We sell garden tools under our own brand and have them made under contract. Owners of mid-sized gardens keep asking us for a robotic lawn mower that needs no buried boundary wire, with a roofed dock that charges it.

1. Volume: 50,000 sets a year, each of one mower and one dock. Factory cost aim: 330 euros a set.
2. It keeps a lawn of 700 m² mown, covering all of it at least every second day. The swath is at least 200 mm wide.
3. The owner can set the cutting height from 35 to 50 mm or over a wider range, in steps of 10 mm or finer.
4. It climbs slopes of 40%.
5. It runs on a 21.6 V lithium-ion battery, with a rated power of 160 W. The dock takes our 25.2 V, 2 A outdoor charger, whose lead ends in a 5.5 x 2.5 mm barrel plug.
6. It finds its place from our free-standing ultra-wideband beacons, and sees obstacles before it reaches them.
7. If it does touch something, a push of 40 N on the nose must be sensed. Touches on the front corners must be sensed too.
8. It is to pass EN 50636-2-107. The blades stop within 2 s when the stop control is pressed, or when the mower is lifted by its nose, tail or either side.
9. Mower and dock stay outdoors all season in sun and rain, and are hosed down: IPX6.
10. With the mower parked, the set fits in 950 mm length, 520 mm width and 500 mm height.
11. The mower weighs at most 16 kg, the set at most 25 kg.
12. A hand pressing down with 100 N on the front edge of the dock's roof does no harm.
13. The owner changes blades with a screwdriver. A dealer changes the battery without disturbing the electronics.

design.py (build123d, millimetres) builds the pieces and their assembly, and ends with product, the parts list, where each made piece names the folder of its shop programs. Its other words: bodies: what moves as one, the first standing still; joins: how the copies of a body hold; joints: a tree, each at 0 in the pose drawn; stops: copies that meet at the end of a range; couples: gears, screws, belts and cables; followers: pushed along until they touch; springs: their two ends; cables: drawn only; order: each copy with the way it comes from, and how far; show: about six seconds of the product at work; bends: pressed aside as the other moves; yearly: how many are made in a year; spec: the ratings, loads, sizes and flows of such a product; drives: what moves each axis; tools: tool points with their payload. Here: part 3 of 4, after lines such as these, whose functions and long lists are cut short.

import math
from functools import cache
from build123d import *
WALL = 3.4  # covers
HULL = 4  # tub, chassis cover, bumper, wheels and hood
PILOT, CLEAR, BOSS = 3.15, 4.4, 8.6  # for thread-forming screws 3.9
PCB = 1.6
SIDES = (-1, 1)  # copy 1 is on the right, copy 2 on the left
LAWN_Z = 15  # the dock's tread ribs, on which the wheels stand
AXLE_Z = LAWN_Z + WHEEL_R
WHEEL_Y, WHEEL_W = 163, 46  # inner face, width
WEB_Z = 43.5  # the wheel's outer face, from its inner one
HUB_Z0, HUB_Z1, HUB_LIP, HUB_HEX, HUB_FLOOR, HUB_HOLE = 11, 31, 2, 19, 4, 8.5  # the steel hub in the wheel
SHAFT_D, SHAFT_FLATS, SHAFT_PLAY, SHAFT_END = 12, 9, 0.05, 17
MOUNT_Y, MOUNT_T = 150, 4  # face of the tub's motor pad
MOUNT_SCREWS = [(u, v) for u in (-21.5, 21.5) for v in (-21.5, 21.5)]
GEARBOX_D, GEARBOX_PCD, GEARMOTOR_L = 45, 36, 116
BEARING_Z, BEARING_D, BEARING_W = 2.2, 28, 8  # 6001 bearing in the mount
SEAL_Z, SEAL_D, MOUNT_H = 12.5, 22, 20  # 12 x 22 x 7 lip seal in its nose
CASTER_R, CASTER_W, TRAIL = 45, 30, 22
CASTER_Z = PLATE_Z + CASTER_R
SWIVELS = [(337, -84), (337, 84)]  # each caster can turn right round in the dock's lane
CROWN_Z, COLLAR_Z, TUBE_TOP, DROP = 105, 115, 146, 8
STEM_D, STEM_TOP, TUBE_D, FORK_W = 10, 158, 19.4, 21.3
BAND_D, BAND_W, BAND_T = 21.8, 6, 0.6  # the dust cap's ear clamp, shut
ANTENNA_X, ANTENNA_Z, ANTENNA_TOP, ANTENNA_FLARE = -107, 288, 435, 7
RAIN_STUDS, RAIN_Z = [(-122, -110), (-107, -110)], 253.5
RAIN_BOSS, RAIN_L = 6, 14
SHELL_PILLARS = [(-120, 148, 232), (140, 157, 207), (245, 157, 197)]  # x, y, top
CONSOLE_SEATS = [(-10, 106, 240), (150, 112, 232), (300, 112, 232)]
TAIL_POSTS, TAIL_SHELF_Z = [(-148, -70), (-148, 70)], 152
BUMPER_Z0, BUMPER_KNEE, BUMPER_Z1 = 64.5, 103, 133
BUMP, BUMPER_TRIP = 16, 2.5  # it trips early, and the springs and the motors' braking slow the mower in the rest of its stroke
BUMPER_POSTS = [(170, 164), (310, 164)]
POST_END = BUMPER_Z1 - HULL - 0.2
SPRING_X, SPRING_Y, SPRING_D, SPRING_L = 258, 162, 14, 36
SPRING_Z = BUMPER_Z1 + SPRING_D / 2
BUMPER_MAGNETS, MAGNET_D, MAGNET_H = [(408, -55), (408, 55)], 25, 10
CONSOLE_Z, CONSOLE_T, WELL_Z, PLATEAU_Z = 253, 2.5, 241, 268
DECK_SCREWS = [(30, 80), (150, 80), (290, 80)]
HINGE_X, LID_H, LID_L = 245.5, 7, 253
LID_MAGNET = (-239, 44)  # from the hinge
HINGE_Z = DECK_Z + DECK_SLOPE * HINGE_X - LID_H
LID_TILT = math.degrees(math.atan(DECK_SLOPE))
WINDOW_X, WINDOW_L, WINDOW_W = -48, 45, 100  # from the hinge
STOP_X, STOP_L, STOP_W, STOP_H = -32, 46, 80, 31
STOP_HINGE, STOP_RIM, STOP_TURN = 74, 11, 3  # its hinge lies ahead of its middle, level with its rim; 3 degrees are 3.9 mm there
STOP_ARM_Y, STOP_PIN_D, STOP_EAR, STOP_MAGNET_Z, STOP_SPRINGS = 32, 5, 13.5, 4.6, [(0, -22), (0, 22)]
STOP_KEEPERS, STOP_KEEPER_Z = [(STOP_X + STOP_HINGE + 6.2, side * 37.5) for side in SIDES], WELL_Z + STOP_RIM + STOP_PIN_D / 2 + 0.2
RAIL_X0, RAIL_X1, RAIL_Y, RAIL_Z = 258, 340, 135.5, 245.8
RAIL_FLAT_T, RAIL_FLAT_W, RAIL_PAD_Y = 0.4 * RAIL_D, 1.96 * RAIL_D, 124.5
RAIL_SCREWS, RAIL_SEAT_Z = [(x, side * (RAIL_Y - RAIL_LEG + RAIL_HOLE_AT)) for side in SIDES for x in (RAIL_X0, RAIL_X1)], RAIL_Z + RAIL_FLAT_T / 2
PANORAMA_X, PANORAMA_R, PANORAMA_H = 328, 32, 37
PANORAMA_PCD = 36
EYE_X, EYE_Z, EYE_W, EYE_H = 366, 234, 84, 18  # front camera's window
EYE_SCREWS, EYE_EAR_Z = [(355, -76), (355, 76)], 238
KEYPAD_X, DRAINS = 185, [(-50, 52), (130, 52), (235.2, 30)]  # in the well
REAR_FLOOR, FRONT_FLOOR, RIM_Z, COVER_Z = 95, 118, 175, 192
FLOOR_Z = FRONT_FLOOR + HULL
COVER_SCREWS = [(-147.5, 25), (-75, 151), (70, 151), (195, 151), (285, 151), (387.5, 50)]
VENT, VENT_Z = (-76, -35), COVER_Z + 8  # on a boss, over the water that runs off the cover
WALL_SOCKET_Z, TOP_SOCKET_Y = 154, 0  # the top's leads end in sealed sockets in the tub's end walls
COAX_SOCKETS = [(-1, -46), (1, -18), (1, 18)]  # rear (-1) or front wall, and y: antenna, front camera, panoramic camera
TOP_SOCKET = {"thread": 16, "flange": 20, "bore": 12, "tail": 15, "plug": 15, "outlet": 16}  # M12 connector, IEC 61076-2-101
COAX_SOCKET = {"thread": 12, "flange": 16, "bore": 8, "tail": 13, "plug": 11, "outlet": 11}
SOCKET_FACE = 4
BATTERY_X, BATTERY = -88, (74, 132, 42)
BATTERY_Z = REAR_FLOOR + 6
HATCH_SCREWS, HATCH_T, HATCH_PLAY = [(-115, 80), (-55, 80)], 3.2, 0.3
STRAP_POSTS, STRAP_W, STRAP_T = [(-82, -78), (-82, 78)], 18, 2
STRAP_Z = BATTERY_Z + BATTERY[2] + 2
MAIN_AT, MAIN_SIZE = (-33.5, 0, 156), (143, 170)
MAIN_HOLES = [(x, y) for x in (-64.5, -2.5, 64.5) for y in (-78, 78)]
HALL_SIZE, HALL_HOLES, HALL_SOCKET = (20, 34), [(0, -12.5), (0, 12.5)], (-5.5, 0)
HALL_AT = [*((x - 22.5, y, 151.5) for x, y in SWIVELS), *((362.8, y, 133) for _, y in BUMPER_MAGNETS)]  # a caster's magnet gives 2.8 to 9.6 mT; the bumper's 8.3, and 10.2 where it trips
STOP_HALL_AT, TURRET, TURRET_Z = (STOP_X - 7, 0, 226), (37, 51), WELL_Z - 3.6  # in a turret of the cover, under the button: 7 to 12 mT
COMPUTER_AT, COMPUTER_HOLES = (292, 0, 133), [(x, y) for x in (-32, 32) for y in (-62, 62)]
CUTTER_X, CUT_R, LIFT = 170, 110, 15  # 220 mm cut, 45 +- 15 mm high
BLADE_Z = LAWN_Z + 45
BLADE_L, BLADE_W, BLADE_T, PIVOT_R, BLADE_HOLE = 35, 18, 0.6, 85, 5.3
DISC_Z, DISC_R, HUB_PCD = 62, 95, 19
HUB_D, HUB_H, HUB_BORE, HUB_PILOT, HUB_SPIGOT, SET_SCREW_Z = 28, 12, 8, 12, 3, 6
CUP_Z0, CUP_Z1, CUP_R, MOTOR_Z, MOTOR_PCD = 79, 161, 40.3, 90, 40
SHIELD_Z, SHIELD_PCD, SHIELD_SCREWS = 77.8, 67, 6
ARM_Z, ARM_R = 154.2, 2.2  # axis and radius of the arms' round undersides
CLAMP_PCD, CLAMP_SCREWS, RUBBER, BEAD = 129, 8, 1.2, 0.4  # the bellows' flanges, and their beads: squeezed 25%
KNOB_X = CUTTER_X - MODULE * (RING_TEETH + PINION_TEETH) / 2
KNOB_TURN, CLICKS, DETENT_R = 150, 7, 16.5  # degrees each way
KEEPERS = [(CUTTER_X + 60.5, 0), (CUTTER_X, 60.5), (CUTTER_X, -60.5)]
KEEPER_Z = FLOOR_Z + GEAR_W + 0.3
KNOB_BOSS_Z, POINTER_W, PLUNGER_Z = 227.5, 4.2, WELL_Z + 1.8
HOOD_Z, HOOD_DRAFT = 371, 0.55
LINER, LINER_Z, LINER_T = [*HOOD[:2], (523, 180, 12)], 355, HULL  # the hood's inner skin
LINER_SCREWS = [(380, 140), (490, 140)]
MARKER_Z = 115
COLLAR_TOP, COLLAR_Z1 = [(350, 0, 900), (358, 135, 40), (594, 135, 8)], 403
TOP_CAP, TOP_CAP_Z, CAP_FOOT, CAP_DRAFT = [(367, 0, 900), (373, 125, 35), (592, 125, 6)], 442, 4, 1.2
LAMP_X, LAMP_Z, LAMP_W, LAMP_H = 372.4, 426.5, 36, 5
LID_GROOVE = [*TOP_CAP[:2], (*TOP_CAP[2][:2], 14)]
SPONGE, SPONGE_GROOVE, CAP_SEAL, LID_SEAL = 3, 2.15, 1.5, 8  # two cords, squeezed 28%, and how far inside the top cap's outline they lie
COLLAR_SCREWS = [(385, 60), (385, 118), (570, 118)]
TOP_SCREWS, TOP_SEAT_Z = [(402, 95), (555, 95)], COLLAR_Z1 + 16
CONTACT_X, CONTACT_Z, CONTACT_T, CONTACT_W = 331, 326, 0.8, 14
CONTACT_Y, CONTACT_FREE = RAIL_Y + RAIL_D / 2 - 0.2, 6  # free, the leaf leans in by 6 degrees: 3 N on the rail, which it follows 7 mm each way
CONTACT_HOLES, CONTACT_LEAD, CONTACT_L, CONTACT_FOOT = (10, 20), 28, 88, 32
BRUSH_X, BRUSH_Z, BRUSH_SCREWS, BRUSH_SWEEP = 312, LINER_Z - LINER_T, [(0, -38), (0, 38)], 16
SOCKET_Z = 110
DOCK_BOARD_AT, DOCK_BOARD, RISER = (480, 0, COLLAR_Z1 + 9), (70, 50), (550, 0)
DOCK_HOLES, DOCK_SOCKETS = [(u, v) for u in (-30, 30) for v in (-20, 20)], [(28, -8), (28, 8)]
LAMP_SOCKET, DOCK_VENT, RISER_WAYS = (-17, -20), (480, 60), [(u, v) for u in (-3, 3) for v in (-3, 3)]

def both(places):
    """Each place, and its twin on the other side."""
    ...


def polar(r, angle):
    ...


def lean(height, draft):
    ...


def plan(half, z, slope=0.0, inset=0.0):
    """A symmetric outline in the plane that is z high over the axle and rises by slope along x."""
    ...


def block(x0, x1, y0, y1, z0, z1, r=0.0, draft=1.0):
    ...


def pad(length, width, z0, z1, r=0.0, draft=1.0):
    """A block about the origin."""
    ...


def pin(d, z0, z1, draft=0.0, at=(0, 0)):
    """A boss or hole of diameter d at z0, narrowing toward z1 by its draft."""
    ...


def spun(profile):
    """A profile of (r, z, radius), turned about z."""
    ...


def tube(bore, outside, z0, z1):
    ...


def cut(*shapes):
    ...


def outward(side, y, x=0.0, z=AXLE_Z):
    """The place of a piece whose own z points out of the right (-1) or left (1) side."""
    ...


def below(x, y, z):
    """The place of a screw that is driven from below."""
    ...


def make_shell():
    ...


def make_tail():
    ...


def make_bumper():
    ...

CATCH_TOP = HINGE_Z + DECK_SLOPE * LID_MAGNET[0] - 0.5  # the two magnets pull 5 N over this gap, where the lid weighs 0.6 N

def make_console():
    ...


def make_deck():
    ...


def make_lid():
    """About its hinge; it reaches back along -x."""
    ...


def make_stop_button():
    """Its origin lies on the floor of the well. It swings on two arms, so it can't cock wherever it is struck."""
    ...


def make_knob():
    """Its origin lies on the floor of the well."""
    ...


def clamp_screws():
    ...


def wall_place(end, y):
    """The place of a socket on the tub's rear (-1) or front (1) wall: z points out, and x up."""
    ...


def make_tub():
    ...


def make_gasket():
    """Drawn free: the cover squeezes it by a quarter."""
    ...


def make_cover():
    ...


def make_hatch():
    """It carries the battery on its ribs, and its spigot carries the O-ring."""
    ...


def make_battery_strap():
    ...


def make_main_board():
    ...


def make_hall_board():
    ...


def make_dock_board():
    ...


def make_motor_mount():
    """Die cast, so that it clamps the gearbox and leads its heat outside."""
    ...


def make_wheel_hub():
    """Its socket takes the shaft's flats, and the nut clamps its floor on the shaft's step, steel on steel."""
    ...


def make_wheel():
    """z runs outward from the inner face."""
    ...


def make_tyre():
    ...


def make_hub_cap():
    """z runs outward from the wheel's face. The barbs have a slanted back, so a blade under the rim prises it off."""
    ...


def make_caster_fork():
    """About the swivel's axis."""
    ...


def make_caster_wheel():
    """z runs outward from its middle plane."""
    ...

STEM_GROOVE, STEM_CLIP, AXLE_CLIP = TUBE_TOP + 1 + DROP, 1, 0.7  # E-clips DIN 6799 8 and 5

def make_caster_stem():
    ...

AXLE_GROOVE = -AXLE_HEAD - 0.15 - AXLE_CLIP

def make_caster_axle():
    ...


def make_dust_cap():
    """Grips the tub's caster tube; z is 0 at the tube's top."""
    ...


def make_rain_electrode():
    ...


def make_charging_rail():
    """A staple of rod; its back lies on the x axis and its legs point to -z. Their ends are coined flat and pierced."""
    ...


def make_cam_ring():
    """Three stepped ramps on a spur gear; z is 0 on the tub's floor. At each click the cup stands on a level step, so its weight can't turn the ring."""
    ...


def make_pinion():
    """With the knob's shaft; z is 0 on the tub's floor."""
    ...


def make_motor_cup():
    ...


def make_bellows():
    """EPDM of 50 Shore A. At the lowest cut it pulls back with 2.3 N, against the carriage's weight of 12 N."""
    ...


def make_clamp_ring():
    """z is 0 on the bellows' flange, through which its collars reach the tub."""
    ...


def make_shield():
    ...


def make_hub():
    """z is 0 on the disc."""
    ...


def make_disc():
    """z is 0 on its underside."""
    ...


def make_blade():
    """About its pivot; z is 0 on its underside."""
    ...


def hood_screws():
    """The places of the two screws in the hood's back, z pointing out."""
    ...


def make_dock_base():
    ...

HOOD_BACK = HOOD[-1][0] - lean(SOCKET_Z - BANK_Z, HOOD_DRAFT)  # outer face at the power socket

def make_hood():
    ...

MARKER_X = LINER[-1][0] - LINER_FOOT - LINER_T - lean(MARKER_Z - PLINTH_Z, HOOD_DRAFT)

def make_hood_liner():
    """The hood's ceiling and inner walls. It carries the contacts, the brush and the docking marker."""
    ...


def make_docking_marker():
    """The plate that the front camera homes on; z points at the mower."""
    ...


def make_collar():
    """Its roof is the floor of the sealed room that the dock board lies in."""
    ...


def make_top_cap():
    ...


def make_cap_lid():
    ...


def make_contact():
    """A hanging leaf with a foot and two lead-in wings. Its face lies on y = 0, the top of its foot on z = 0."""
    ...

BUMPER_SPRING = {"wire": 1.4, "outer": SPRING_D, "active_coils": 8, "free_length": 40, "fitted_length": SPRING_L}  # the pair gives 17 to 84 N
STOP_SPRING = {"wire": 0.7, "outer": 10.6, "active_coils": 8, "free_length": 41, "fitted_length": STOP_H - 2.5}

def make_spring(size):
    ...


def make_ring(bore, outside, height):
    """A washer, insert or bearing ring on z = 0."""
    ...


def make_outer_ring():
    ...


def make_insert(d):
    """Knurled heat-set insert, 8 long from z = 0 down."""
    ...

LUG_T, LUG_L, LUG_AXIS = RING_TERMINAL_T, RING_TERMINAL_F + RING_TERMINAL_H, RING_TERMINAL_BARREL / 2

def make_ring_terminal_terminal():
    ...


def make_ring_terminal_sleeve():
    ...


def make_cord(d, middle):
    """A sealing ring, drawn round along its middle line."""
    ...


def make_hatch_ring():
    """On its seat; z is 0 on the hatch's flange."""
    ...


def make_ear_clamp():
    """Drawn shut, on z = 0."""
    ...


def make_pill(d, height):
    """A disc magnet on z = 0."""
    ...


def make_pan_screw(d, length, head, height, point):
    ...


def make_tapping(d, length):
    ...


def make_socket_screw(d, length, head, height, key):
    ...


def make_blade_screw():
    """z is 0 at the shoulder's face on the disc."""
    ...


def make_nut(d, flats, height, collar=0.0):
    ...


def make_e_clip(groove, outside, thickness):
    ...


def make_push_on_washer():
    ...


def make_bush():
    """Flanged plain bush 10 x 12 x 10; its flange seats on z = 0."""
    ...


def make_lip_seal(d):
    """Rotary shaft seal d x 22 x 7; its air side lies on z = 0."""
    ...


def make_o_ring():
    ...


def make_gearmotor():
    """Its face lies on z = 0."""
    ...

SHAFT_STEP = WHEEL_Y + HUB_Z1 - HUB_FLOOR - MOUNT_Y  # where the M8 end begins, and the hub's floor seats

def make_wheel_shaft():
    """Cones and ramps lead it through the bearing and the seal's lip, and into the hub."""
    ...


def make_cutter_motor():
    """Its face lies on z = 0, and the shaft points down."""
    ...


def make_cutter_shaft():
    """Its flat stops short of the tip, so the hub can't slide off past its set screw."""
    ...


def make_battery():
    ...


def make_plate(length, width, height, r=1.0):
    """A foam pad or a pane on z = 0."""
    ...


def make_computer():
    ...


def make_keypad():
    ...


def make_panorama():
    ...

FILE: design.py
def make_eye():
    """Fisheye camera and time-of-flight sensor; it looks along +x, from x = 0 at its shoulder."""
    forward, ear = Rot(0, 90, 0), EYE_EAR_Z - EYE_Z
    with BuildPart() as unit:
        add([block(-21, 0, -46, 46, -10, 11, 2, 0), forward * pad(EYE_H - 0.4, EYE_W - 0.4, 0, 6, 5, 0)])
        add(block(EYE_SCREWS[0][0] - EYE_X - 6, EYE_SCREWS[0][0] - EYE_X + 6, -82, 82, ear - 2.5, ear, 3, 0))
        add(forward * spun([(0, 5), (6.5, 5), (6.5, 9, 2.9), (0, 9)]))
        cut(*(forward * pin(7, 6, 5.5, at=(0, y)) for y in (-26, 26)))
        cut(*(pin(CLEAR, ear - 3, ear, at=(x - EYE_X, y)) for x, y in EYE_SCREWS))
    return unit.part


def make_antenna_socket():
    with BuildPart() as socket:
        add(spun([(0, -13), (6, -13), (6, 0), (13.3, 0), (13.3, 3.8), (12.6, 4.5), (3, 4.5), (3, -6), (0, -6)]))
    return socket.part


def make_antenna():
    """z is 0 on its socket."""
    top = ANTENNA_TOP - ANTENNA_Z - 4.5
    with BuildPart() as rod:
        add(spun([(0, -8), (3, -8), (3, 0), (7.2, 0), (7, 50), (6.4, top, 1.2), (0, top)]))
        with Locations(*((0, 0, 22.5 + 6 * k) for k in range(5))):
            cut(tube(10, 16, 0, 3))
    return rod.part


def make_grommet():
    """Slit, so that leads go in with their plugs on. Each way is drawn as its cable stretches it, by 15%."""
    with BuildPart() as grommet:
        add(spun([(0, -9), (11.4, -9), (12.8, -7.5), (12.8, 0), (14.5, 0), (14.5, 2.5), (0, 2.5)]))
        cut(*(pin(2.5, -9, 2.5, at=at) for at in RISER_WAYS))
    return grommet.part


def make_wall_socket(size):
    """Its flange, which holds an O-ring, seats on z = 0."""
    thread, flange, bore = (size[key] / 2 for key in ("thread", "flange", "bore"))
    with BuildPart() as socket:
        add(spun([(0, -size["tail"]), (thread, -size["tail"]), (thread, 0), (flange, 0), (flange, SOCKET_FACE), (bore, SOCKET_FACE), (bore, -5), (0, -5)]))
    return socket.part


def make_angled_plug(size):
    """Moulded onto its leads, which leave along +x; z is 0 on the socket's face. Only its knurled coupling screw turns"""
    screw, grip, outlet = size["bore"] / 2, size["plug"] / 2, size["outlet"]
    with BuildPart() as plug:
        add(spun([(0, -7.5), (screw - 0.5, -7.5), (screw, -7), (screw, 0), (grip, 0), (grip, outlet - grip + 1), (grip - 1, outlet - grip + 1), (grip - 1, outlet + grip - 1.5, 2), (0, outlet + grip - 1.5)]))
        add(Location((0, 0, outlet), (0, 90, 0)) * pin(2 * grip - 4, 0, size["plug"]))
    return plug.part


def make_lamp():
    """Its adhesive face lies on z = 0."""
    with BuildPart() as lamp:
        add([pad(LAMP_H + 6, LAMP_W + 6, 0, -5, 1, 0), pad(LAMP_H, LAMP_W, 0, 3.6, 2.3, 0)])
    return lamp.part


def make_vent():
    with BuildPart() as vent:
        add(spun([(2.9, -7), (3.6, -7), (4.4, -HULL - 0.5), (4.4, -HULL - 0.05), (3.95, -HULL - 0.05), (3.95, 0), (8, 0), (8, 3.5, 1), (0, 3.5), (0, 2.5), (2.9, 2.5)]))
        cut(pad(10, 1.4, -7, -0.5, draft=0), pad(1.4, 10, -7, -0.5, draft=0))
    return vent.part


def make_plunger():
    """Ball plunger M6 x 14, its nose on z = 0. It is screwed up until the knob clicks."""
    with BuildPart() as body:
        add(spun([(0, -14), (2.5, -14), (3, -13.5), (3, -0.5), (2.5, 0), (1.7, 0), (1.7, -0.2), (1.8, -0.2), (1.8, -8.6), (0, -8.6)]))
        cut(pad(12, 1, -14, -12.8, draft=0))
    return body.part


def make_ball():
    with BuildPart() as ball:
        Sphere(1.75)
    return ball.part


def make_brush_holder():
    with BuildPart() as holder:
        add([pad(11, 90, 0, -3, 3, 0), pad(8, 60, -3, -11, 1, 0)])
        cut(pad(3, 56, -5, -11, draft=0), *(pin(CLEAR, -3, 0, at=at) for at in BRUSH_SCREWS))
    return holder.part


def make_bristles():
    """Tufts of 0.15 mm filament that hang to the foot of the camera's dome, and drag over all of it at each docking."""
    with BuildPart() as tufts:
        add(pad(3, 56, -5, -11, draft=0))
        with GridLocations(0, 4, 1, 14):
            add(pad(1.2, 3, -11, PLATEAU_Z + PANORAMA_H - BRUSH_SWEEP - BRUSH_Z, draft=0))
    return tufts.part


def make_power_socket():
    """DC barrel socket 5.5 x 2.5, M12; its flange seats on z = 0."""
    with BuildPart() as socket:
        add(spun([(0, -14), (6, -14), (6, 0), (6.9, 0), (6.9, 2), (3.15, 2), (3.15, -8), (1.2, -8), (1.2, 0), (0, 0)]))
        with Locations((0, -3.5), (0, 3.5)):
            add(pad(2.5, 0.4, -14, -18.5, draft=0))
    return socket.part


if __name__ == "__main__":
    screw13, screw16, screw19, small9 = make_tapping(3.9, 13), make_tapping(3.9, 16), make_tapping(3.9, 19), make_tapping(2.9, 9.5)
    m4x20, m4x12, sealing_washer = make_socket_screw(4, 20, 7, 4, 3), make_socket_screw(4, 12, 7, 4, 3), make_ring(4.5, 7, 1)
    m3x8, thin_nut, m4_nut = make_pan_screw(3, 8, 5.6, 2.4, 0.36), make_nut(12, 14, 4.3), make_nut(4, 7, 3.2, 1.8)
    mount, gearmotor, shaft, wheel, tyre, hub_cap = make_motor_mount(), make_gearmotor(), make_wheel_shaft(), make_wheel(), make_tyre(), make_hub_cap()
    inner_ring, outer_ring, o_ring, seal12 = make_ring(12, 17.1, BEARING_W), make_outer_ring(), make_o_ring(), make_lip_seal(12)
    wheel_washer, wheel_nut, wide_washer = make_ring(8.4, 16, 1.6), make_nut(8, 13, 6.8, 2.4), make_ring(4.3, 25, 1.2)
    fork, caster, stem, axle, dust_cap, bush = make_caster_fork(), make_caster_wheel(), make_caster_stem(), make_caster_axle(), make_dust_cap(), make_bush()
    stem_clip, axle_clip, keeper = make_e_clip(8, 16, STEM_CLIP), make_e_clip(5, 11, AXLE_CLIP), make_ring(3.2, 15, 1)
    lift_magnet, lid_magnet, m4x10 = make_pill(8, 8), make_pill(6, 3), make_pan_screw(4, 10, 8, 3.1, 0.48)
    blade, blade_screw, insert, hall_board = make_blade(), make_blade_screw(), make_insert(4), make_hall_board()
    terminal, sleeve = make_ring_terminal_terminal(), make_ring_terminal_sleeve()
    rail, electrode, contact = make_charging_rail(), make_rain_electrode(), make_contact()
    bumper_spring, stop_spring, bumper_magnet = make_spring(BUMPER_SPRING), make_spring(STOP_SPRING), make_ring(5, MAGNET_D, MAGNET_H)
    wheel_hub, ear_clamp, vent = make_wheel_hub(), make_ear_clamp(), make_vent()
    coax_socket, coax_plug = make_wall_socket(COAX_SOCKET), make_angled_plug(COAX_SOCKET)

    cutter, knob_axis = Pos(CUTTER_X, 0), Pos(KNOB_X, 0)
    mounts = [outward(side, MOUNT_Y) for side in SIDES]
    wheels = [outward(side, WHEEL_Y) for side in SIDES]
    motor_screws = [at * Pos(*polar(GEARBOX_PCD / 2, a), SEAL_Z) for at in mounts for a in (0, 90, 180, 270)]
    motor_screws += [cutter * below(*polar(MOTOR_PCD / 2, a), CUP_Z0) for a in (45, 135, 225, 315)]
    swivels = [Pos(*at) for at in SWIVELS]
    casters = [outward(side, abs(y), x - TRAIL, CASTER_Z) for side, (x, y) in zip(SIDES, SWIVELS)]
    pivots = [cutter * Rot(0, 0, a) * Pos(PIVOT_R, 0) for a in (0, 120, 240)]
    lid_at = Location((HINGE_X, 0, HINGE_Z), (0, -LID_TILT, 0))
    halls = [Pos(at) for at in HALL_AT] + [Location(STOP_HALL_AT) * Pos(0, 0, PCB) * Rot(180, 0, 0)]
    marker_at = Location(Plane((MARKER_X, 0, MARKER_Z), x_dir=(0, -1, 0), z_dir=(-1, 0, -lean(1, HOOD_DRAFT))))
    dock_board_at = Pos(DOCK_BOARD_AT)
    contacts = [Location((CONTACT_X, side * CONTACT_Y, CONTACT_Z), (0, 0, 90 - 90 * side)) for side in SIDES]
    lamp_at = Location(Plane((LAMP_X, 0, LAMP_Z), x_dir=(lean(1, CAP_DRAFT), 0, 1), z_dir=(-1, 0, lean(1, CAP_DRAFT))))
    top_socket_at, coax_places = wall_place(-1, TOP_SOCKET_Y), [wall_place(*at) for at in COAX_SOCKETS]
    keepers = [Pos(x, y, KEEPER_Z) for x, y in KEEPERS] + [Pos(x, y, STOP_KEEPER_Z) for x, y in STOP_KEEPERS]
    socket_at = Location((HOOD_BACK + 0.05, 0, SOCKET_Z), (0, 90, 0))
    rail_ends = [Location(Plane((x, y, RAIL_SEAT_Z - RAIL_FLAT_T), x_dir=(-1, 0, 0), z_dir=(0, 0, -1))) for x, y in RAIL_SCREWS]
    rain_ends = [Location(Plane((x, y, RAIN_Z - RAIN_BOSS), x_dir=(0, 1, 0), z_dir=(0, 0, -1))) for x, y in RAIN_STUDS]

    assembly = Compound(children=[
        make_dock_base(),  # Dock base-1
        make_hood(),  # Hood-1
        *[at * Pos(0, 0, HULL + 0.04) * screw13 for at in hood_screws()],  # Hood screw
        make_hood_liner(),  # Hood liner-1
        marker_at * make_docking_marker(),  # Docking marker-1
        *[below(x, y, LINER_Z - LINER_T) * screw13 for x, y in both(LINER_SCREWS)],  # Liner screw
        make_collar(),  # Collar-1
        make_top_cap(),  # Top cap-1
        make_cap_lid(),  # Cap lid-1
        make_cord(SPONGE, plan(TOP_CAP, COLLAR_Z1 - SPONGE_GROOVE + SPONGE / 2, 0, CAP_SEAL)),  # Cap seal-1
        make_cord(SPONGE, plan(LID_GROOVE, TOP_CAP_Z - SPONGE_GROOVE + SPONGE / 2, 0, LID_SEAL)),  # Lid seal-1
        Pos(*RISER, COLLAR_Z1) * make_grommet(),  # Riser grommet-1
        lamp_at * make_lamp(),  # Status lamp-1
        *[below(x, y, TOP_SEAT_Z - 3) * screw13 for x, y in both(TOP_SCREWS)],  # Top screw
        *[below(x, y, HOOD_Z - HULL) * screw13 for x, y in both(COLLAR_SCREWS)],  # Collar screw
        *[at * contact for at in contacts],  # Leaf contact
        *[at * below(0, -y, -CONTACT_T) * small9 for at in contacts for y in CONTACT_HOLES],  # Contact screw
        Pos(BRUSH_X, 0, BRUSH_Z) * make_brush_holder(),  # Brush holder-1
        Pos(BRUSH_X, 0, BRUSH_Z) * make_bristles(),  # Brush bristles-1
        *[below(BRUSH_X + x, y, BRUSH_Z - 3) * screw13 for x, y in BRUSH_SCREWS],  # Brush screw
        dock_board_at * make_dock_board(),  # Dock board-1
        *[dock_board_at * Pos(u, v, PCB) * small9 for u, v in DOCK_HOLES],  # Dock board screw
        socket_at * make_power_socket(),  # Power socket-1
        socket_at * below(0, 0, -HULL - 0.1) * thin_nut,  # Power socket nut-1

        make_tub(),  # Tub-1
        make_gasket(),  # Gasket-1
        make_cover(),  # Chassis cover-1
        *[Pos(x, y, RIM_Z + HULL) * screw16 for x, y in both(COVER_SCREWS)],  # Cover screw
        top_socket_at * make_wall_socket(TOP_SOCKET),  # Top socket-1
        top_socket_at * below(0, 0, -HULL) * make_nut(16, 19, 3),  # Top socket nut-1
        top_socket_at * Pos(0, 0, SOCKET_FACE) * make_angled_plug(TOP_SOCKET),  # Top plug-1
        *[at * coax_socket for at in coax_places],  # Coaxial socket
        *[at * below(0, 0, -HULL) * thin_nut for at in coax_places],  # Coaxial socket nut
        *[at * Pos(0, 0, SOCKET_FACE) * coax_plug for at in coax_places],  # Coaxial plug
        *[at * vent for at in (Pos(*VENT, VENT_Z), below(*DOCK_VENT, COLLAR_Z1 - HULL))],  # Vent membrane
        knob_axis * below(0, 0, COVER_Z + 7) * seal12,  # Knob seal-1
        Pos(BATTERY_X, 0, BATTERY_Z) * make_battery(),  # Battery-1
        Pos(STRAP_POSTS[0][0], 0, STRAP_Z - 3) * make_plate(STRAP_W, 110, 3),  # Battery pad-1
        Location((STRAP_POSTS[0][0], 0, STRAP_Z), (0, 0, 90)) * make_battery_strap(),  # Battery strap-1
        *[Pos(x, y, STRAP_Z + STRAP_T) * small9 for x, y in STRAP_POSTS],  # Strap screw
        make_hatch(),  # Battery hatch-1
        Pos(0, 0, REAR_FLOOR) * make_hatch_ring(),  # Hatch O-ring-1
        *[below(x, y, REAR_FLOOR) * insert for x, y in both(HATCH_SCREWS)],  # Hatch insert
        *[below(x, y, REAR_FLOOR - HATCH_T) * m4x10 for x, y in both(HATCH_SCREWS)],  # Hatch screw
        Pos(MAIN_AT) * make_main_board(),  # Main board-1
        *[Pos(MAIN_AT) * Pos(x, y, PCB) * small9 for x, y in MAIN_HOLES],  # Main board screw
        *[at * hall_board for at in halls],  # Hall board
        *[at * Pos(x, y, PCB) * small9 for at in halls for x, y in HALL_HOLES],  # Hall board screw
        Pos(COMPUTER_AT) * make_computer(),  # Vision computer-1
        *[Pos(COMPUTER_AT) * Pos(x, y, 2.5) * small9 for x, y in COMPUTER_HOLES],  # Computer screw

        *[at * mount for at in mounts],  # Motor mount
        *[at * Pos(u, v, MOUNT_T) * screw13 for at in mounts for u, v in MOUNT_SCREWS],  # Mount screw
        *[at * Pos(0, 0, 0.5) * o_ring for at in mounts],  # Mount O-ring
        *[at * gearmotor for at in mounts],  # Gear motor
        *[at * shaft for at in mounts],  # Wheel shaft
        *[at * sealing_washer for at in motor_screws],  # Sealing washer
        *[at * Pos(0, 0, 1) * m4x20 for at in motor_screws[:8]],  # Gear motor screw
        *[at * Pos(0, 0, BEARING_Z) * outer_ring for at in mounts],  # Bearing outer ring
        *[at * Pos(0, 0, BEARING_Z) * inner_ring for at in mounts],  # Bearing inner ring

        *[at * below(0, 0, SEAL_Z + 7) * seal12 for at in mounts],  # Wheel seal
        *[at * wheel_hub for at in wheels],  # Wheel hub
        *[at * wheel for at in wheels],  # Wheel
        *[at * tyre for at in wheels],  # Tyre
        *[at * Pos(0, 0, HUB_Z1) * wheel_washer for at in wheels],  # Wheel washer
        *[at * Pos(0, 0, HUB_Z1 + 1.6) * wheel_nut for at in wheels],  # Wheel nut
        *[at * Pos(0, 0, WEB_Z) * hub_cap for at in wheels],  # Hub cap

        *[at * place * bush for at in swivels for place in (below(0, 0, FRONT_FLOOR), Pos(0, 0, TUBE_TOP))],  # Swivel bush
        *[at * fork for at in swivels],  # Caster fork
        *[at * stem for at in swivels],  # Caster stem
        *[at * Pos(0, 0, STEM_GROOVE) * stem_clip for at in swivels],  # Stem clip
        *[at * Pos(0, 0, STEM_TOP) * lift_magnet for at in swivels],  # Lift magnet
        *[at * Pos(0, 0, TUBE_TOP) * dust_cap for at in swivels],  # Dust cap
        *[at * Pos(0, 0, TUBE_TOP - 1 - BAND_W) * ear_clamp for at in swivels],  # Dust cap clamp
        *[at * caster for at in casters],  # Caster wheel
        *[at * axle for at in casters],  # Caster axle
        *[at * Pos(0, 0, AXLE_GROOVE + 0.02) * axle_clip for at in casters],  # Axle clip

        cutter * Pos(0, 0, FLOOR_Z) * make_cam_ring(),  # Cam ring-1
        *[at * keeper for at in keepers],  # Keeper washer
        *[at * Pos(0, 0, 1) * small9 for at in keepers],  # Keeper screw
        knob_axis * Pos(0, 0, FLOOR_Z) * make_pinion(),  # Pinion-1
        knob_axis * Pos(0, 0, WELL_Z) * make_knob(),  # Height knob-1
        knob_axis * Pos(0, 0, KNOB_BOSS_Z - 0.2) * make_push_on_washer(),  # Knob clip-1
        knob_axis * Pos(DETENT_R, 0, WELL_Z) * make_insert(6),  # Detent insert-1
        knob_axis * Pos(DETENT_R, 0, PLUNGER_Z) * make_plunger(),  # Detent plunger-1
        knob_axis * Pos(DETENT_R, 0, PLUNGER_Z - 0.75) * make_ball(),  # Detent ball-1
        cutter * make_motor_cup(),  # Motor cup-1
        cutter * Pos(0, 0, MOTOR_Z - 8.6) * make_lip_seal(8),  # Cutter seal-1
        cutter * Pos(0, 0, MOTOR_Z) * make_cutter_motor(),  # Cutter motor-1
        cutter * Pos(0, 0, MOTOR_Z) * make_cutter_shaft(),  # Cutter shaft-1
        *[at * Pos(0, 0, 1) * m4x20 for at in motor_screws[8:]],  # Cutter motor screw
        cutter * make_bellows(),  # Bellows-1
        cutter * Pos(0, 0, FRONT_FLOOR - RUBBER) * make_clamp_ring(),  # Clamp ring-1
        *[cutter * below(x, y, FRONT_FLOOR - RUBBER - 2.3) * small9 for x, y in clamp_screws()],  # Clamp screw
        cutter * make_shield(),  # Shield-1
        *[cutter * below(*polar(SHIELD_PCD / 2, 360 * k / SHIELD_SCREWS), SHIELD_Z - 3) * screw16 for k in range(SHIELD_SCREWS)],  # Shield screw
        cutter * Pos(0, 0, DISC_Z + 3) * make_hub(),  # Disc hub-1
        cutter * Location((13.5, 0, DISC_Z + 3 + SET_SCREW_Z), (0, 90, 0)) * make_socket_screw(4, 10, 4, 0, 2),  # Set screw-1
        cutter * Pos(0, 0, DISC_Z) * make_disc(),  # Cutting disc-1
        *[cutter * below(*polar(HUB_PCD / 2, a), DISC_Z) * m4x12 for a in (60, 180, 300)],  # Disc screw
        *[at * below(0, 0, DISC_Z - 1) * insert for at in pivots],  # Blade insert
        *[at * Pos(0, 0, BLADE_Z - BLADE_T / 2) * blade for at in pivots],  # Blade
        *[at * below(0, 0, DISC_Z - 1) * blade_screw for at in pivots],  # Blade screw

        make_shell(),  # Shell-1
        *[below(x, y, z - 3) * screw13 for x, y, z in both(SHELL_PILLARS)],  # Shell screw
        *[Pos(x, y, RAIN_Z) * electrode for x, y in RAIN_STUDS],  # Rain electrode
        *[at * Pos(0, 0, LUG_T) * m4_nut for at in rain_ends],  # Rain nut
        Pos(ANTENNA_X, 0, ANTENNA_Z) * make_antenna_socket(),  # Antenna socket-1
        below(ANTENNA_X, 0, ANTENNA_Z - WALL) * thin_nut,  # Antenna nut-1
        Pos(ANTENNA_X, 0, ANTENNA_Z + 4.5) * make_antenna(),  # Antenna-1
        make_console(),  # Console-1
        *[below(x, y, z - 3) * screw13 for x, y, z in both(CONSOLE_SEATS)],  # Console screw
        *[outward(side, RAIL_Y, (RAIL_X0 + RAIL_X1) / 2, RAIL_Z) * rail for side in SIDES],  # Charging rail
        *[at * terminal for at in rail_ends[::2] + rain_ends],  # Ring terminal
        *[at * sleeve for at in rail_ends[::2] + rain_ends],  # Terminal sleeve
        *[below(x, y, RAIL_SEAT_Z) * insert for x, y in RAIL_SCREWS],  # Rail insert
        *[at * Pos(0, 0, 0 if k % 2 else LUG_T) * m4x10 for k, at in enumerate(rail_ends)],  # Rail screw
        Pos(KEYPAD_X, 0, WELL_Z) * make_keypad(),  # Keypad-1
        Pos(PANORAMA_X, 0, PLATEAU_Z) * make_panorama(),  # Panoramic camera-1
        *[Pos(PANORAMA_X, 0) * below(*polar(PANORAMA_PCD / 2, a), PLATEAU_Z - CONSOLE_T) * m3x8 for a in (60, 180, 300)],  # Panorama screw
        Pos(EYE_X, 0, EYE_Z) * make_eye(),  # Front camera-1
        *[below(x, y, EYE_EAR_Z - 2.5) * screw13 for x, y in EYE_SCREWS],  # Front camera screw
        make_deck(),  # Deck-1
        *[below(x, y, CONSOLE_Z - CONSOLE_T) * small9 for x, y in both(DECK_SCREWS)],  # Deck screw
        lid_at * make_lid(),  # Lid-1
        lid_at * Pos(WINDOW_X, 0, LID_H - 1.1) * make_plate(WINDOW_L, WINDOW_W, 1, 3),  # Lid window-1
        lid_at * Pos(*LID_MAGNET) * lid_magnet,  # Lid magnet-1
        Pos(HINGE_X + LID_MAGNET[0], LID_MAGNET[1], CATCH_TOP - 3) * lid_magnet,  # Lid magnet-2
        Pos(STOP_X, 0, WELL_Z) * make_stop_button(),  # Stop button-1
        Pos(STOP_X, 0, WELL_Z + STOP_MAGNET_Z) * make_pill(10, 5),  # Stop magnet-1
        *[Pos(STOP_X + x, y, WELL_Z) * stop_spring for x, y in STOP_SPRINGS],  # Stop spring
        make_tail(),  # Tail-1
        *[below(x, y, TAIL_SHELF_Z - 3.3) * screw16 for x, y in TAIL_POSTS],  # Tail screw
        make_bumper(),  # Bumper-1
        *[Pos(x, y, BUMPER_Z1) * bumper_magnet for x, y in BUMPER_MAGNETS],  # Bumper magnet
        *[Pos(x, y, BUMPER_Z1 + MAGNET_H) * screw19 for x, y in BUMPER_MAGNETS],  # Magnet screw
        *[Location((SPRING_X, side * SPRING_Y, SPRING_Z), (0, 90, 0)) * bumper_spring for side in SIDES],  # Bumper spring
        *[below(x, y, POST_END) * wide_washer for x, y in both(BUMPER_POSTS)],  # Bumper washer
        *[below(x, y, POST_END - 1.2) * screw13 for x, y in both(BUMPER_POSTS)],  # Bumper screw
    ])

WHITE, GREY, DARK, BLACK = "#eceef4 plastic", "#8f9195 plastic", "#55565a plastic", "#222326 plastic"
LIGHT, SLATE = "#b2b4b7 plastic", "#727376 plastic"
UP, DOWN, BACK, FRONT = [0, 0, 1], [0, 0, -1], [-1, 0, 0], [1, 0, 0]


def made(name, material, finish, **more):
    return {name: {"folder": name.lower().replace(" ", "_"), "material": material, "finish": finish, **more}}


def bought(names, what, material=None, finish=None, grams=None, **more):
    known = {key: value for key, value in (("material", material), ("finish", finish), ("grams", grams)) if value}
    return {name: {"bought": what, **known, **more} for name in names.split(", ")}


def thread(male, d, pitch, start, end):
    return {"male": male, "d": d, "pitch": pitch, "from": list(start), "to": list(end)}


def tapped(d, pitch, r, angles, depth):
    return [thread(False, d, pitch, (*polar(r, a), 0), (*polar(r, a), depth)) for a in angles]


def copies(name, first, last=None):
    """copies("Pin", 3) is Pin-1 to Pin-3; copies("Pin", 4, 6) is Pin-4 to Pin-6."""
    return [f"{name}-{k}" for k in (range(first, last + 1) if last else range(1, first + 1))]


def each(names, k=1):
    """Copy k of each of these pieces."""
    return [f"{name}-{k}" for name in names.split(", ")]


def put(names, way=None, travel=30, **more):
    return {"put": [names] if isinstance(names, str) else names, **({"from": way, "travel": travel} if way else {}), **more}


def group(name, steps, way, travel):
    return [{"group": name, "steps": steps}, put("@" + name, way, travel)]


def joint(name, kind, on, at, axis, moves=None, **more):
    return {"name": name, "type": kind, "on": on, "moves": moves or name, "at": list(at), "axis": list(axis), **more}


GEARMOTOR = "brushless planetary gear motor 45 mm, 24 V 30 W, 60:1, 50 rpm, 4 N m, Hall sensors"
CUTTER_MOTOR = "brushless motor 57 mm, 24 V 90 W, 2800 rpm, 0.3 N m, Hall sensors, thermistor in the winding"
PLUNGER = "ball plunger M6 x 14, slot, stainless, 7 to 14 N"
TERMINAL = "crimp ring terminal M4, red, 0.5-1.5 mm2"
TOP_CONNECTOR = "sealed bulkhead socket M12 A, 12 ways of 30 V 1.5 A, panel thread M16, with O-ring"
STAINLESS = {"material": "stainless steel 304", "finish": "stainless steel"}

PIECES = {
    **made("Dock base", "PP-GF30", SLATE), **made("Hood", "ASA", GREY), **made("Hood liner", "ASA", DARK), **made("Collar", "ASA", WHITE),
    **made("Docking marker", "ASA", GREY),
    **made("Top cap", "ASA", GREY), **made("Cap lid", "ASA", WHITE), **made("Leaf contact", "phosphor bronze", "nickel", flexible=True),
    **made("Dock board", "FR4", "green plastic"), **made("Main board", "FR4", "green plastic"), **made("Hall board", "FR4", "green plastic"),
    **made("Tub", "PC-ABS", BLACK), **made("Chassis cover", "PC-ABS", BLACK), **made("Gasket", "silicone", "#d8dcd8 rubber"),
    **made("Battery strap", "galvanised steel DX51D", "zinc steel"), **made("Battery hatch", "PC-ABS", BLACK), **made("Motor mount", "aluminium A380", "aluminium"),
    **made("Wheel", "PP-GF30", SLATE), **made("Wheel hub", "sintered stainless steel", "stainless steel"), **made("Hub cap", "ASA", WHITE),
    **made("Tyre", "TPE", "#a2a4a7 plastic"),  # a styrenic grade (TPE-S) of 85 Shore A, which fuses to the wheel's polypropylene
    **made("Caster fork", "PA6-GF30", DARK), **made("Caster wheel", "PA6", DARK), **made("Dust cap", "rubber EPDM", "black rubber"),
    **made("Caster stem", "stainless steel 304", "stainless steel"), **made("Caster axle", "stainless steel 304", "stainless steel"),
    **made("Cam ring", "acetal (POM)", WHITE), **made("Pinion", "PA6-GF30", DARK), **made("Height knob", "ASA", DARK),
    **made("Motor cup", "PA6-GF30", BLACK), **made("Bellows", "rubber EPDM", "black rubber"), **made("Clamp ring", "PA6-GF30", BLACK),
    **made("Shield", "PP-GF30", DARK), **made("Cutting disc", "PA6-GF30", BLACK), **made("Blade", "stainless steel 420", "stainless steel"),
    **made("Disc hub", "aluminium 6061-T6", "aluminium", threads=[*tapped(4, 0.7, HUB_PCD / 2, (60, 180, 300), HUB_H), thread(False, 4, 0.7, (HUB_D / 2, 0, SET_SCREW_Z), (4, 0, SET_SCREW_Z))]),
    **made("Shell", "ASA", WHITE), **made("Console", "ASA", "#a0a2a6 plastic"), **made("Deck", "ASA", WHITE), **made("Lid", "PC", GREY),
    **made("Stop button", "ASA", "#cc2b30 plastic"), **made("Tail", "PP", DARK), **made("Bumper", "PP", LIGHT),
    **made("Rain electrode", "stainless steel 316", "stainless steel", threads=[thread(True, 4, 0.7, (0, 0, -RAIN_L), (0, 0, 0.2 - RAIN_BOSS))]),
    **made("Charging rail", "stainless steel 304", "stainless steel"),
    **made("Bumper spring", "stainless steel 304", "stainless steel"), **made("Stop spring", "stainless steel 304", "stainless steel"),

    **bought("Top screw, Collar screw, Hood screw, Liner screw, Brush screw, Mount screw, Shell screw, Console screw, Front camera screw, Bumper screw", "TAPPING 3.9x13", **STAINLESS),
    **bought("Cover screw, Shield screw, Tail screw", "TAPPING 3.9x16", **STAINLESS), **bought("Magnet screw", "TAPPING 3.9x19", **STAINLESS),
    **bought("Contact screw, Dock board screw, Strap screw, Main board screw, Hall board screw, Computer screw, Keeper screw, Clamp screw, Deck screw", "TAPPING 2.9x9.5", **STAINLESS),
    # The machine screws of these three lines, and the ball plunger, come with a thread-locking patch (DIN 267-27)
    **bought("Gear motor screw, Cutter motor screw", "ISO4762 M4x20", **STAINLESS),
    **bought("Disc screw", "ISO4762 M4x12", **STAINLESS), **bought("Set screw", "ISO4026 M4x10", **STAINLESS),
    **bought("Panorama screw", "ISO7045 M3x8", **STAINLESS), **bought("Hatch screw, Rail screw", "ISO7045 M4x10", **STAINLESS),
    **bought("Rain nut", "ISO10511 M4", **STAINLESS),
    **bought("Ring terminal", TERMINAL, "copper, tinned", "tin", 0.56), **bought("Terminal sleeve", TERMINAL, "pvc", "red plastic", 0.08),
    **bought("Wheel washer", "ISO7089 M8", **STAINLESS), **bought("Wheel nut", "ISO7040 M8", **STAINLESS),
    **bought("Bumper washer", "penny washer M4, 25 x 1.2", **STAINLESS), **bought("Keeper washer", "penny washer M3, 15 x 1", **STAINLESS),
    **bought("Stem clip", "DIN6799 8", **STAINLESS), **bought("Axle clip", "DIN6799 5", **STAINLESS),
    **bought("Knob clip", "push-on retaining washer 16 mm", **STAINLESS, flexible=True),
    **bought("Blade insert, Hatch insert, Rail insert", "INSERT M4x8"), **bought("Detent insert", "INSERT M6x8"), **bought("Sealing washer", "bonded seal M4, 4.5 x 7 x 1, nitrile", "steel", "zinc steel"),
    **bought("Blade screw", "mower blade shoulder screw M4 x 7, shoulder 5 x 1.3, thread-locked", **STAINLESS, threads=[thread(True, 4, 0.7, (0, 0, 0), (0, 0, -7))]),
    **bought("Lift magnet", "MAGNET 8x8"), **bought("Stop magnet", "MAGNET 10x5"), **bought("Lid magnet", "MAGNET 6x3"),
    **bought("Bumper magnet", "ring magnet 25 x 5 x 10, magnetised along, neodymium", "neodymium", "nickel", 35),
    **bought("Bearing outer ring, Bearing inner ring", "BEARING 6001"),
    **bought("Swivel bush", "flanged plain bush 10 x 12 x 10, flange 18, plastic", "filled pa6 with solid lubricant", "dark grey plastic", 0.71),
    **bought("Wheel seal, Knob seal", "rotary shaft seal 12 x 22 x 7, type A, nbr", "rubber", "black rubber"),
    **bought("Cutter seal", "rotary shaft seal 8 x 22 x 7, type A, nbr", "rubber", "black rubber"),
    **bought("Mount O-ring", "ORING 48x2"), **bought("Hatch O-ring", "O-ring of 3 mm cord, 130 bore, EPDM", "rubber EPDM", "black rubber"),
    **bought("Gear motor", GEARMOTOR, "steel", "steel", 850, threads=tapped(4, 0.7, GEARBOX_PCD / 2, (0, 90, 180, 270), -10)),
    **bought("Wheel shaft", GEARMOTOR, "steel", "steel", 55, threads=[thread(True, 8, 1.25, (0, 0, SHAFT_STEP + 2), (0, 0, SHAFT_STEP + SHAFT_END))]),
    **bought("Cutter motor", CUTTER_MOTOR, "steel", "blackened steel", 720, threads=tapped(4, 0.7, MOTOR_PCD / 2, (45, 135, 225, 315), 10)),
    **bought("Cutter shaft", CUTTER_MOTOR, "steel", "steel", 22),
    **bought("Battery", "lithium-ion battery pack 6S2P 21.6 V 4 Ah with protection board and thermistor", "ABS", "#2c4a7a plastic", 760),
    **bought("Battery pad", "self-adhesive foam pad 110 x 18 x 3", "foam", "black foam"),
    **bought("Vision computer", "vision computer module 5 V 6 W with UWB, GNSS, Wi-Fi and inertial sensor, on a heat spreader", "aluminium", "aluminium", 280),
    **bought("Keypad", "sealed display and keypad module 5 V 0.5 W, with hard-wired power and START keys", "PC", BLACK, 110),
    **bought("Panoramic camera", "sealed 360 degree camera module 5 V 1 W", "PC", BLACK, 85, threads=tapped(3, 0.5, PANORAMA_PCD / 2, (60, 180, 300), 8)),
    **bought("Front camera", "sealed fisheye camera and time-of-flight module 5 V 1.5 W", "PC", BLACK, 75),
    **bought("Antenna", "UWB rod antenna 50 ohm, M6 stud", "TPE", WHITE, 30, threads=[thread(True, 6, 1, (0, 0, 0), (0, 0, -8))]),
    **bought("Antenna socket", "sealed bulkhead antenna socket M12", "brass", "chrome", threads=[thread(False, 6, 1, (0, 0, 4.5), (0, 0, -6)), thread(True, 12, 1, (0, 0, 0), (0, 0, -13))]),
    **bought("Antenna nut, Power socket nut, Coaxial socket nut", "panel nut M12 x 1", "brass", "nickel", threads=[thread(False, 12, 1, (0, 0, 0), (0, 0, 4.3))]),
    **bought("Power socket", "DC barrel socket, panel 5.5 x 2.5, M12, 30 V 5 A, sealed", "pa6, glass-filled", "black plastic", threads=[thread(True, 12, 1, (0, 0, 0), (0, 0, -14))]),
    **bought("Top socket", TOP_CONNECTOR, "brass", "nickel", 20, threads=[thread(True, 16, 1.5, (0, 0, 0), (0, 0, -TOP_SOCKET["tail"])), thread(False, 12, 1, (0, 0, SOCKET_FACE), (0, 0, -5))]),
    **bought("Top socket nut", "panel nut M16 x 1.5", "brass", "nickel", threads=[thread(False, 16, 1.5, (0, 0, 0), (0, 0, 3))]),
    **bought("Top plug", "moulded angled plug M12 A, 12 pins, keyed, IP67", "TPU", BLACK, 18, threads=[thread(True, 12, 1, (0, 0, 0), (0, 0, -7.5))]),
    **bought("Coaxial socket", "sealed bulkhead coaxial socket M12, 50 ohm, with O-ring", "brass", "nickel", 12, threads=[thread(True, 12, 1, (0, 0, 0), (0, 0, -COAX_SOCKET["tail"])), thread(False, 8, 1, (0, 0, SOCKET_FACE), (0, 0, -5))]),
    **bought("Coaxial plug", "moulded angled coaxial plug M8, 50 ohm, colour-coded, IP67", "TPU", BLACK, 8, threads=[thread(True, 8, 1, (0, 0, 0), (0, 0, -7.5))]),
    **bought("Dust cap clamp", "single-ear clamp 24.1, band 6 x 0.6", **STAINLESS),
    **bought("Cap seal", "sponge cord ring 3 x 910, EPDM", "foam", "black foam"), **bought("Lid seal", "sponge cord ring 3 x 860, EPDM", "foam", "black foam"),
    **bought("Status lamp", "sealed LED light bar 3.3 V 10 mA, lens 36 x 5, self-adhesive", "PC", "#5c6066 plastic", 4),
    **bought("Riser grommet", "slit sealing grommet for four cables, 24 mm hole", "rubber EPDM", "black rubber"),
    **bought("Vent membrane", "snap-in vent plug 8 mm with seal and ePTFE membrane", "PA6", WHITE),
    **bought("Lid window", "polycarbonate pane 100 x 45 x 1 with adhesive frame", "PC", "clear"),
    **bought("Detent plunger", PLUNGER, **STAINLESS, threads=[thread(True, 6, 1, (0, 0, -14), (0, 0, 0))]), **bought("Detent ball", PLUNGER, **STAINLESS),
    **bought("Brush holder", "strip brush 56 mm, soft nylon", "PP", BLACK),
    **bought("Brush bristles", "strip brush 56 mm, soft nylon", "PA6", BLACK, flexible=True),
}

HANDS = {1: "right", 2: "left"}
CHASSIS = [
    *each("Tub, Gasket, Chassis cover, Vent membrane, Knob seal, Battery, Battery pad, Battery strap, Main board, Vision computer, Detent plunger, Bellows, Clamp ring"),
    *each("Battery hatch, Hatch O-ring, Top socket, Top socket nut, Top plug, Detent insert"), "Lid magnet-2",
    *each("Shell, Antenna socket, Antenna nut, Antenna, Console, Keypad, Panoramic camera, Front camera, Deck, Tail"),
    *(copy for name, count in {
        "Cover screw": 12, "Hatch insert": 4, "Hatch screw": 4, "Strap screw": 2, "Main board screw": 6, "Hall board": 5, "Hall board screw": 10, "Computer screw": 4,
        "Motor mount": 2, "Mount screw": 8, "Mount O-ring": 2, "Gear motor": 2, "Gear motor screw": 8, "Sealing washer": 8, "Bearing outer ring": 2, "Wheel seal": 2,
        "Swivel bush": 4, "Dust cap": 2, "Dust cap clamp": 2, "Keeper washer": 5, "Keeper screw": 5, "Clamp screw": CLAMP_SCREWS, "Shell screw": 6, "Rain electrode": 2,
        "Console screw": 6, "Charging rail": 2, "Rail insert": 4, "Rail screw": 4, "Ring terminal": 4, "Terminal sleeve": 4, "Rain nut": 2,
        "Panorama screw": 3, "Front camera screw": 2, "Deck screw": 6, "Stop spring": 2, "Coaxial socket": 3, "Coaxial socket nut": 3, "Coaxial plug": 3,
        "Tail screw": 2, "Bumper spring": 2, "Bumper washer": 4, "Bumper screw": 4}.items() for copy in copies(name, count)),
]
BODIES = {
    "dock": ["Dock base-1"],
    "chassis": CHASSIS,
    **{f"{hand} wheel": each("Wheel, Wheel hub, Wheel shaft, Bearing inner ring, Tyre, Wheel washer, Wheel nut, Hub cap", k) for k, hand in HANDS.items()},
    **{f"{hand} swivel": each("Caster fork, Caster stem, Stem clip, Lift magnet, Caster axle, Axle clip", k) for k, hand in HANDS.items()},
    **{f"{hand} caster": each("Caster wheel", k) for k, hand in HANDS.items()},
    "knob": each("Pinion, Height knob, Knob clip"),
    "detent": ["Detent ball-1"],
    "cam ring": ["Cam ring-1"],
    "height": [*each("Motor cup, Cutter seal, Cutter motor, Shield"), *copies("Cutter motor screw", 4), *copies("Sealing washer", 9, 12), *copies("Shield screw", SHIELD_SCREWS)],
    "cutter": [*each("Disc hub, Cutter shaft, Set screw, Cutting disc"), *copies("Disc screw", 3), *copies("Blade insert", 3), *copies("Blade screw", 3)],
    **{f"blade {k}": [f"Blade-{k}"] for k in (1, 2, 3)},
    "bumper": ["Bumper-1", *copies("Bumper magnet", 2), *copies("Magnet screw", 2)],
    "lid": each("Lid, Lid window, Lid magnet"),
    "stop button": each("Stop button, Stop magnet"),
}

JOINS = [
    ["Hood-1", "Dock base-1", "snap"], ["Vent membrane-1", "Chassis cover-1", "snap"], ["Knob seal-1", "Chassis cover-1", "press"], ["Cutter seal-1", "Motor cup-1", "press"],
    ["Battery pad-1", "Battery strap-1", "glue"], ["Keypad-1", "Console-1", "glue"], ["Lid window-1", "Lid-1", "glue"], ["Docking marker-1", "Hood liner-1", "glue"],
    ["Stop magnet-1", "Stop button-1", "glue"], ["Lid magnet-1", "Lid-1", "glue"], ["Lid magnet-2", "Console-1", "glue"],
    ["Knob clip-1", "Height knob-1", "clamp"], ["Brush bristles-1", "Brush holder-1", "press"],
    ["Gasket-1", "Tub-1", "rests"],  # it lies in its groove, and the cover squeezes it
    ["Hatch O-ring-1", "Battery hatch-1", "press"],  # it is stretched over the spigot by 2%
    *([copy, "Tub-1", "press"] for copy in copies("Swivel bush", 4) + copies("Dust cap", 2)),  # the rubber caps are stretched on
    *([f"Dust cap clamp-{k}", f"Dust cap-{k}", "clamp"] for k in HANDS),
    ["Riser grommet-1", "Collar-1", "press"], ["Vent membrane-2", "Collar-1", "snap"], ["Status lamp-1", "Top cap-1", "glue"],
    ["Cap seal-1", "Collar-1", "rests"], ["Lid seal-1", "Top cap-1", "rests"],  # they lie in their grooves, and the four top screws squeeze both
    *([copy, "Shell-1", "press"] for copy in copies("Rain electrode", 2)),
    # The knurled inserts are pressed in hot, and the plastic closes round them
    *([copy, "Cutting disc-1", "press"] for copy in copies("Blade insert", 3)),
    *([copy, "Tub-1", "press"] for copy in copies("Hatch insert", 4)), *([copy, "Console-1", "press"] for copy in ["Detent insert-1", *copies("Rail insert", 4)]),
    *([f"{a}-{k}", f"{b}-{k}", how] for k in HANDS for a, b, how in (
        ("Bearing outer ring", "Motor mount", "press"), ("Wheel seal", "Motor mount", "press"), ("Bearing inner ring", "Wheel shaft", "press"),
        ("Wheel", "Wheel hub", "overmould"), ("Tyre", "Wheel", "overmould"), ("Hub cap", "Wheel", "snap"), ("Caster stem", "Caster fork", "press"), ("Lift magnet", "Caster stem", "glue"),
        ("Stem clip", "Caster stem", "snap"), ("Axle clip", "Caster axle", "snap"))),
]

JOINTS = [
    joint("travel", "slide", "dock", (0, 0, LAWN_Z), FRONT, "chassis", range=[-900, 0], loose=True),  # the mower only stands on the dock, and its wheels drive it off
    *(joint(f"{hand} wheel", "hinge", "chassis", (0, side * WHEEL_Y, AXLE_Z), (0, 1, 0)) for side, hand in zip(SIDES, HANDS.values())),
    *(joint(f"{hand} swivel", "turn-slide", "chassis", (*at, FRONT_FLOOR), UP, range={"slide": [-DROP, 0], "turn": [-180, 180]}, holds_by="load") for at, hand in zip(SWIVELS, HANDS.values())),
    *(joint(f"{hand} caster", "hinge", f"{hand} swivel", (x - TRAIL, y, CASTER_Z), (0, 1, 0)) for (x, y), hand in zip(SWIVELS, HANDS.values())),
    joint("knob", "hinge", "chassis", (KNOB_X, 0, FLOOR_Z), UP, range=[-KNOB_TURN, KNOB_TURN], holds_by=["Detent ball-1", "Height knob-1"]),
    joint("detent", "slide", "chassis", (KNOB_X + DETENT_R, 0, WELL_Z), UP, range=[-1, 0]),
    joint("cam ring", "hinge", "chassis", (CUTTER_X, 0, FLOOR_Z), UP),
    joint("height", "slide", "chassis", (CUTTER_X, 0, ARM_Z), UP, range=[-LIFT, LIFT]),
    joint("cutter", "hinge", "height", (CUTTER_X, 0, MOTOR_Z), UP),
    *(joint(f"blade {k + 1}", "hinge", "cutter", (CUTTER_X + polar(PIVOT_R, 120 * k)[0], polar(PIVOT_R, 120 * k)[1], BLADE_Z), UP, holds_by="load") for k in range(3)),
    joint("bumper", "slide", "chassis", (SPRING_X, 0, BUMPER_Z1), FRONT, range=[-BUMP, 0]),  # it also floats 3.5 mm sideways and yaws in its slots
    joint("lid", "hinge", "chassis", (HINGE_X, 0, HINGE_Z), (0, 1, 0), range=[0, 96], holds_by="hand"),  # two magnets keep it shut, and open it leans on its stop
    joint("stop button", "hinge", "chassis", (STOP_X + STOP_HINGE, 0, WELL_Z + STOP_RIM), (0, 1, 0), range=[-STOP_TURN, 0]),
]


def wall_way(end, reach=1):
    """So far out along the axis of a socket in the tub's rear (-1) or front (1) wall."""
    return [end * reach, 0, round(-reach * lean(1, 1), 3)]


def caster_steps(k):
    out = [0, SIDES[k - 1], 0]
    steps = [put(f"Caster fork-{k}"), put(f"Caster stem-{k}", UP), put(f"Caster wheel-{k}", DOWN, 90), put(f"Caster axle-{k}", out, 60), put(f"Axle clip-{k}", BACK, 15)]
    return [*group(f"caster {k}", steps, DOWN, 70), put(f"Stem clip-{k}", BACK, 14), put(f"Lift magnet-{k}", UP), put(f"Dust cap-{k}", UP, 40), put(f"Dust cap clamp-{k}", UP, 40)]


def drive_steps(k):
    out, inward = [0, SIDES[k - 1], 0], [0, -SIDES[k - 1], 0]
    steps = [put(f"Motor mount-{k}"), put(each("Bearing outer ring, Bearing inner ring", k), inward), put(f"Mount O-ring-{k}", inward), put(each("Gear motor, Wheel shaft", k), inward, 70),
             put(f"Wheel seal-{k}", out, 60), put(copies("Sealing washer", 4 * k - 3, 4 * k), out), put(copies("Gear motor screw", 4 * k - 3, 4 * k), out)]
    return [*group(f"drive {k}", steps, out, 130), put(copies("Mount screw", 4 * k - 3, 4 * k), out)]


def wheel_steps(k):
    out = [0, SIDES[k - 1], 0]
    shots = [put(f"Wheel-{k}", out, 50), put(f"Tyre-{k}", in_place="poured")]  # each is moulded over what is there
    return [*group(f"wheel {k}", [put(f"Wheel hub-{k}"), *shots], out, 70), put(f"Wheel washer-{k}", out), put(f"Wheel nut-{k}", out), put(f"Hub cap-{k}", out)]


TOP_STEPS = [
    put("Console-1"), put(copies("Rail insert", 4), DOWN),
    *(step for k, side in zip(HANDS, SIDES) for step in (put(f"Charging rail-{k}", [0, side, 0]), put(each("Ring terminal, Terminal sleeve", k), DOWN, 40))),
    put(copies("Rail screw", 4), DOWN, 40),
    put(["Detent insert-1", "Lid magnet-2"], UP), put("Height knob-1", UP), put(each("Detent plunger, Detent ball"), DOWN), put("Knob clip-1", DOWN), put("Keypad-1", UP),
    put("Panoramic camera-1", UP), put(copies("Panorama screw", 3), DOWN),
    put("Front camera-1", path=[[-12, 0, 0], [0, 0, -60]]), put(copies("Front camera screw", 2), DOWN),
    put(copies("Stop spring", 2), UP), *group("button", [put("Stop button-1"), put("Stop magnet-1", DOWN)], UP, 40),
    put(copies("Keeper washer", 4, 5), UP), put(copies("Keeper screw", 4, 5), UP),
    *group("lid", [put("Lid-1"), put("Lid window-1", UP), put("Lid magnet-1", DOWN)], UP, 30), put("Deck-1", UP, 60), put(copies("Deck screw", 6), DOWN),
    *group("shell", [put("Shell-1"), put(copies("Rain electrode", 2), UP), *(put(each("Ring terminal, Terminal sleeve", k), DOWN) for k in (3, 4)),
                     put(copies("Rain nut", 2), DOWN), put("Antenna socket-1", UP), put("Antenna nut-1", DOWN)], DOWN, 100),
    put(copies("Console screw", 6), DOWN),
]
MOWER_STEPS = [
    put("Tub-1"), put(["Swivel bush-1", "Swivel bush-3", *copies("Hatch insert", 4)], DOWN), put(["Swivel bush-2", "Swivel bush-4"], UP),
    put(["Top socket-1", "Coaxial socket-1"], wall_way(-1)), put(["Top socket nut-1", "Coaxial socket nut-1"], path=[wall_way(-1, -16), [0, 0, 40]]),
    put(copies("Coaxial socket", 2, 3), wall_way(1)), put(copies("Coaxial socket nut", 2, 3), path=[wall_way(1, -14), [0, 0, 40]]),
    *caster_steps(1), *caster_steps(2), *drive_steps(1), *drive_steps(2),
    put("Cam ring-1", UP, 70), put(copies("Keeper washer", 3), UP, 60), put(copies("Keeper screw", 3), UP, 60), put("Pinion-1", UP, 70),
    *group("cup", [put("Motor cup-1"), put("Cutter seal-1", UP, 90), put(each("Cutter motor, Cutter shaft"), UP, 110),
                   put(copies("Sealing washer", 9, 12), DOWN), put(copies("Cutter motor screw", 4), DOWN)], UP, 130),
    *group("strap", [put("Battery strap-1"), put("Battery pad-1", DOWN)], UP, 50), put(copies("Strap screw", 2), UP, 50),
    put(["Main board-1", "Vision computer-1", *copies("Hall board", 4)], UP, 60),
    put(copies("Main board screw", 6) + copies("Computer screw", 4) + copies("Hall board screw", 8), UP, 60),
    put("Gasket-1", UP),
    *group("cover", [put("Chassis cover-1"), put(["Knob seal-1", "Vent membrane-1"], UP), put("Hall board-5", DOWN, 70), put(copies("Hall board screw", 9, 10), DOWN, 70)], UP, 90),
    put(copies("Cover screw", 12), UP),
    put("Bellows-1", DOWN, 70), put("Clamp ring-1", DOWN, 70), put(copies("Clamp screw", CLAMP_SCREWS), DOWN),
    put("Disc hub-1", DOWN), put("Set screw-1", FRONT, 15), put("Shield-1", DOWN), put(copies("Shield screw", SHIELD_SCREWS), DOWN),
    *group("disc", [put("Cutting disc-1"), put(copies("Blade insert", 3), DOWN), put(copies("Blade", 3), DOWN), put(copies("Blade screw", 3), DOWN)], DOWN, 30),
    put(copies("Disc screw", 3), DOWN),
    *group("top", TOP_STEPS, UP, 140), put(copies("Shell screw", 6), DOWN, 80), put("Antenna-1", UP),
    put(["Top plug-1", "Coaxial plug-1"], wall_way(-1), 70), put(copies("Coaxial plug", 2, 3), path=[wall_way(1, 10), [0, 0, -70]]),  # while tail and bumper are still off
    put("Tail-1", BACK, 90), put(copies("Tail screw", 2), DOWN),
    *group("bumper", [put("Bumper-1"), put(copies("Bumper magnet", 2) + copies("Bumper spring", 2), UP), put(copies("Magnet screw", 2), UP)], DOWN, 140),
    put(copies("Bumper washer", 4), DOWN), put(copies("Bumper screw", 4), DOWN), *wheel_steps(1), *wheel_steps(2),
    put("Battery-1", DOWN, 70), *group("hatch", [put("Battery hatch-1"), put("Hatch O-ring-1", UP)], DOWN, 30), put(copies("Hatch screw", 4), DOWN),
]
LINER_STEPS = [
    put("Hood liner-1"), put("Docking marker-1", BACK), put(each("Brush holder, Brush bristles"), DOWN), put(copies("Brush screw", 2), DOWN),
    put(copies("Leaf contact", 2), DOWN), put(copies("Contact screw", 4), DOWN),
]
ROOF_STEPS = [
    put("Collar-1"), put("Vent membrane-2", DOWN, 40), put(["Dock board-1", "Riser grommet-1", "Cap seal-1"], UP), put(copies("Dock board screw", 4), UP),
    *group("cap", [put("Top cap-1"), put("Status lamp-1", path=[[20, 0, 0], [0, 0, -40]]), put("Lid seal-1", UP)], UP, 30), put("Cap lid-1", UP, 50), put(copies("Top screw", 4), DOWN, 60),
]
HOOD_STEPS = [
    put("Hood-1"), put("Power socket-1", FRONT), put("Power socket nut-1", BACK), *group("roof", ROOF_STEPS, UP, 30), put(copies("Collar screw", 6), DOWN),
    *group("liner", LINER_STEPS, DOWN, 340), put(copies("Liner screw", 4), DOWN),
]

RED, SIGNAL = "#c0281e plastic", "#8a8c90 plastic"
PLUG_Z = MAIN_AT[2] + PCB + 4  # where a lead ends inside its upright plug
BATTERY_PLUG = BATTERY_X + BATTERY[0] / 2 + 3, BATTERY_Z + BATTERY[2] - 10  # x and z of its top
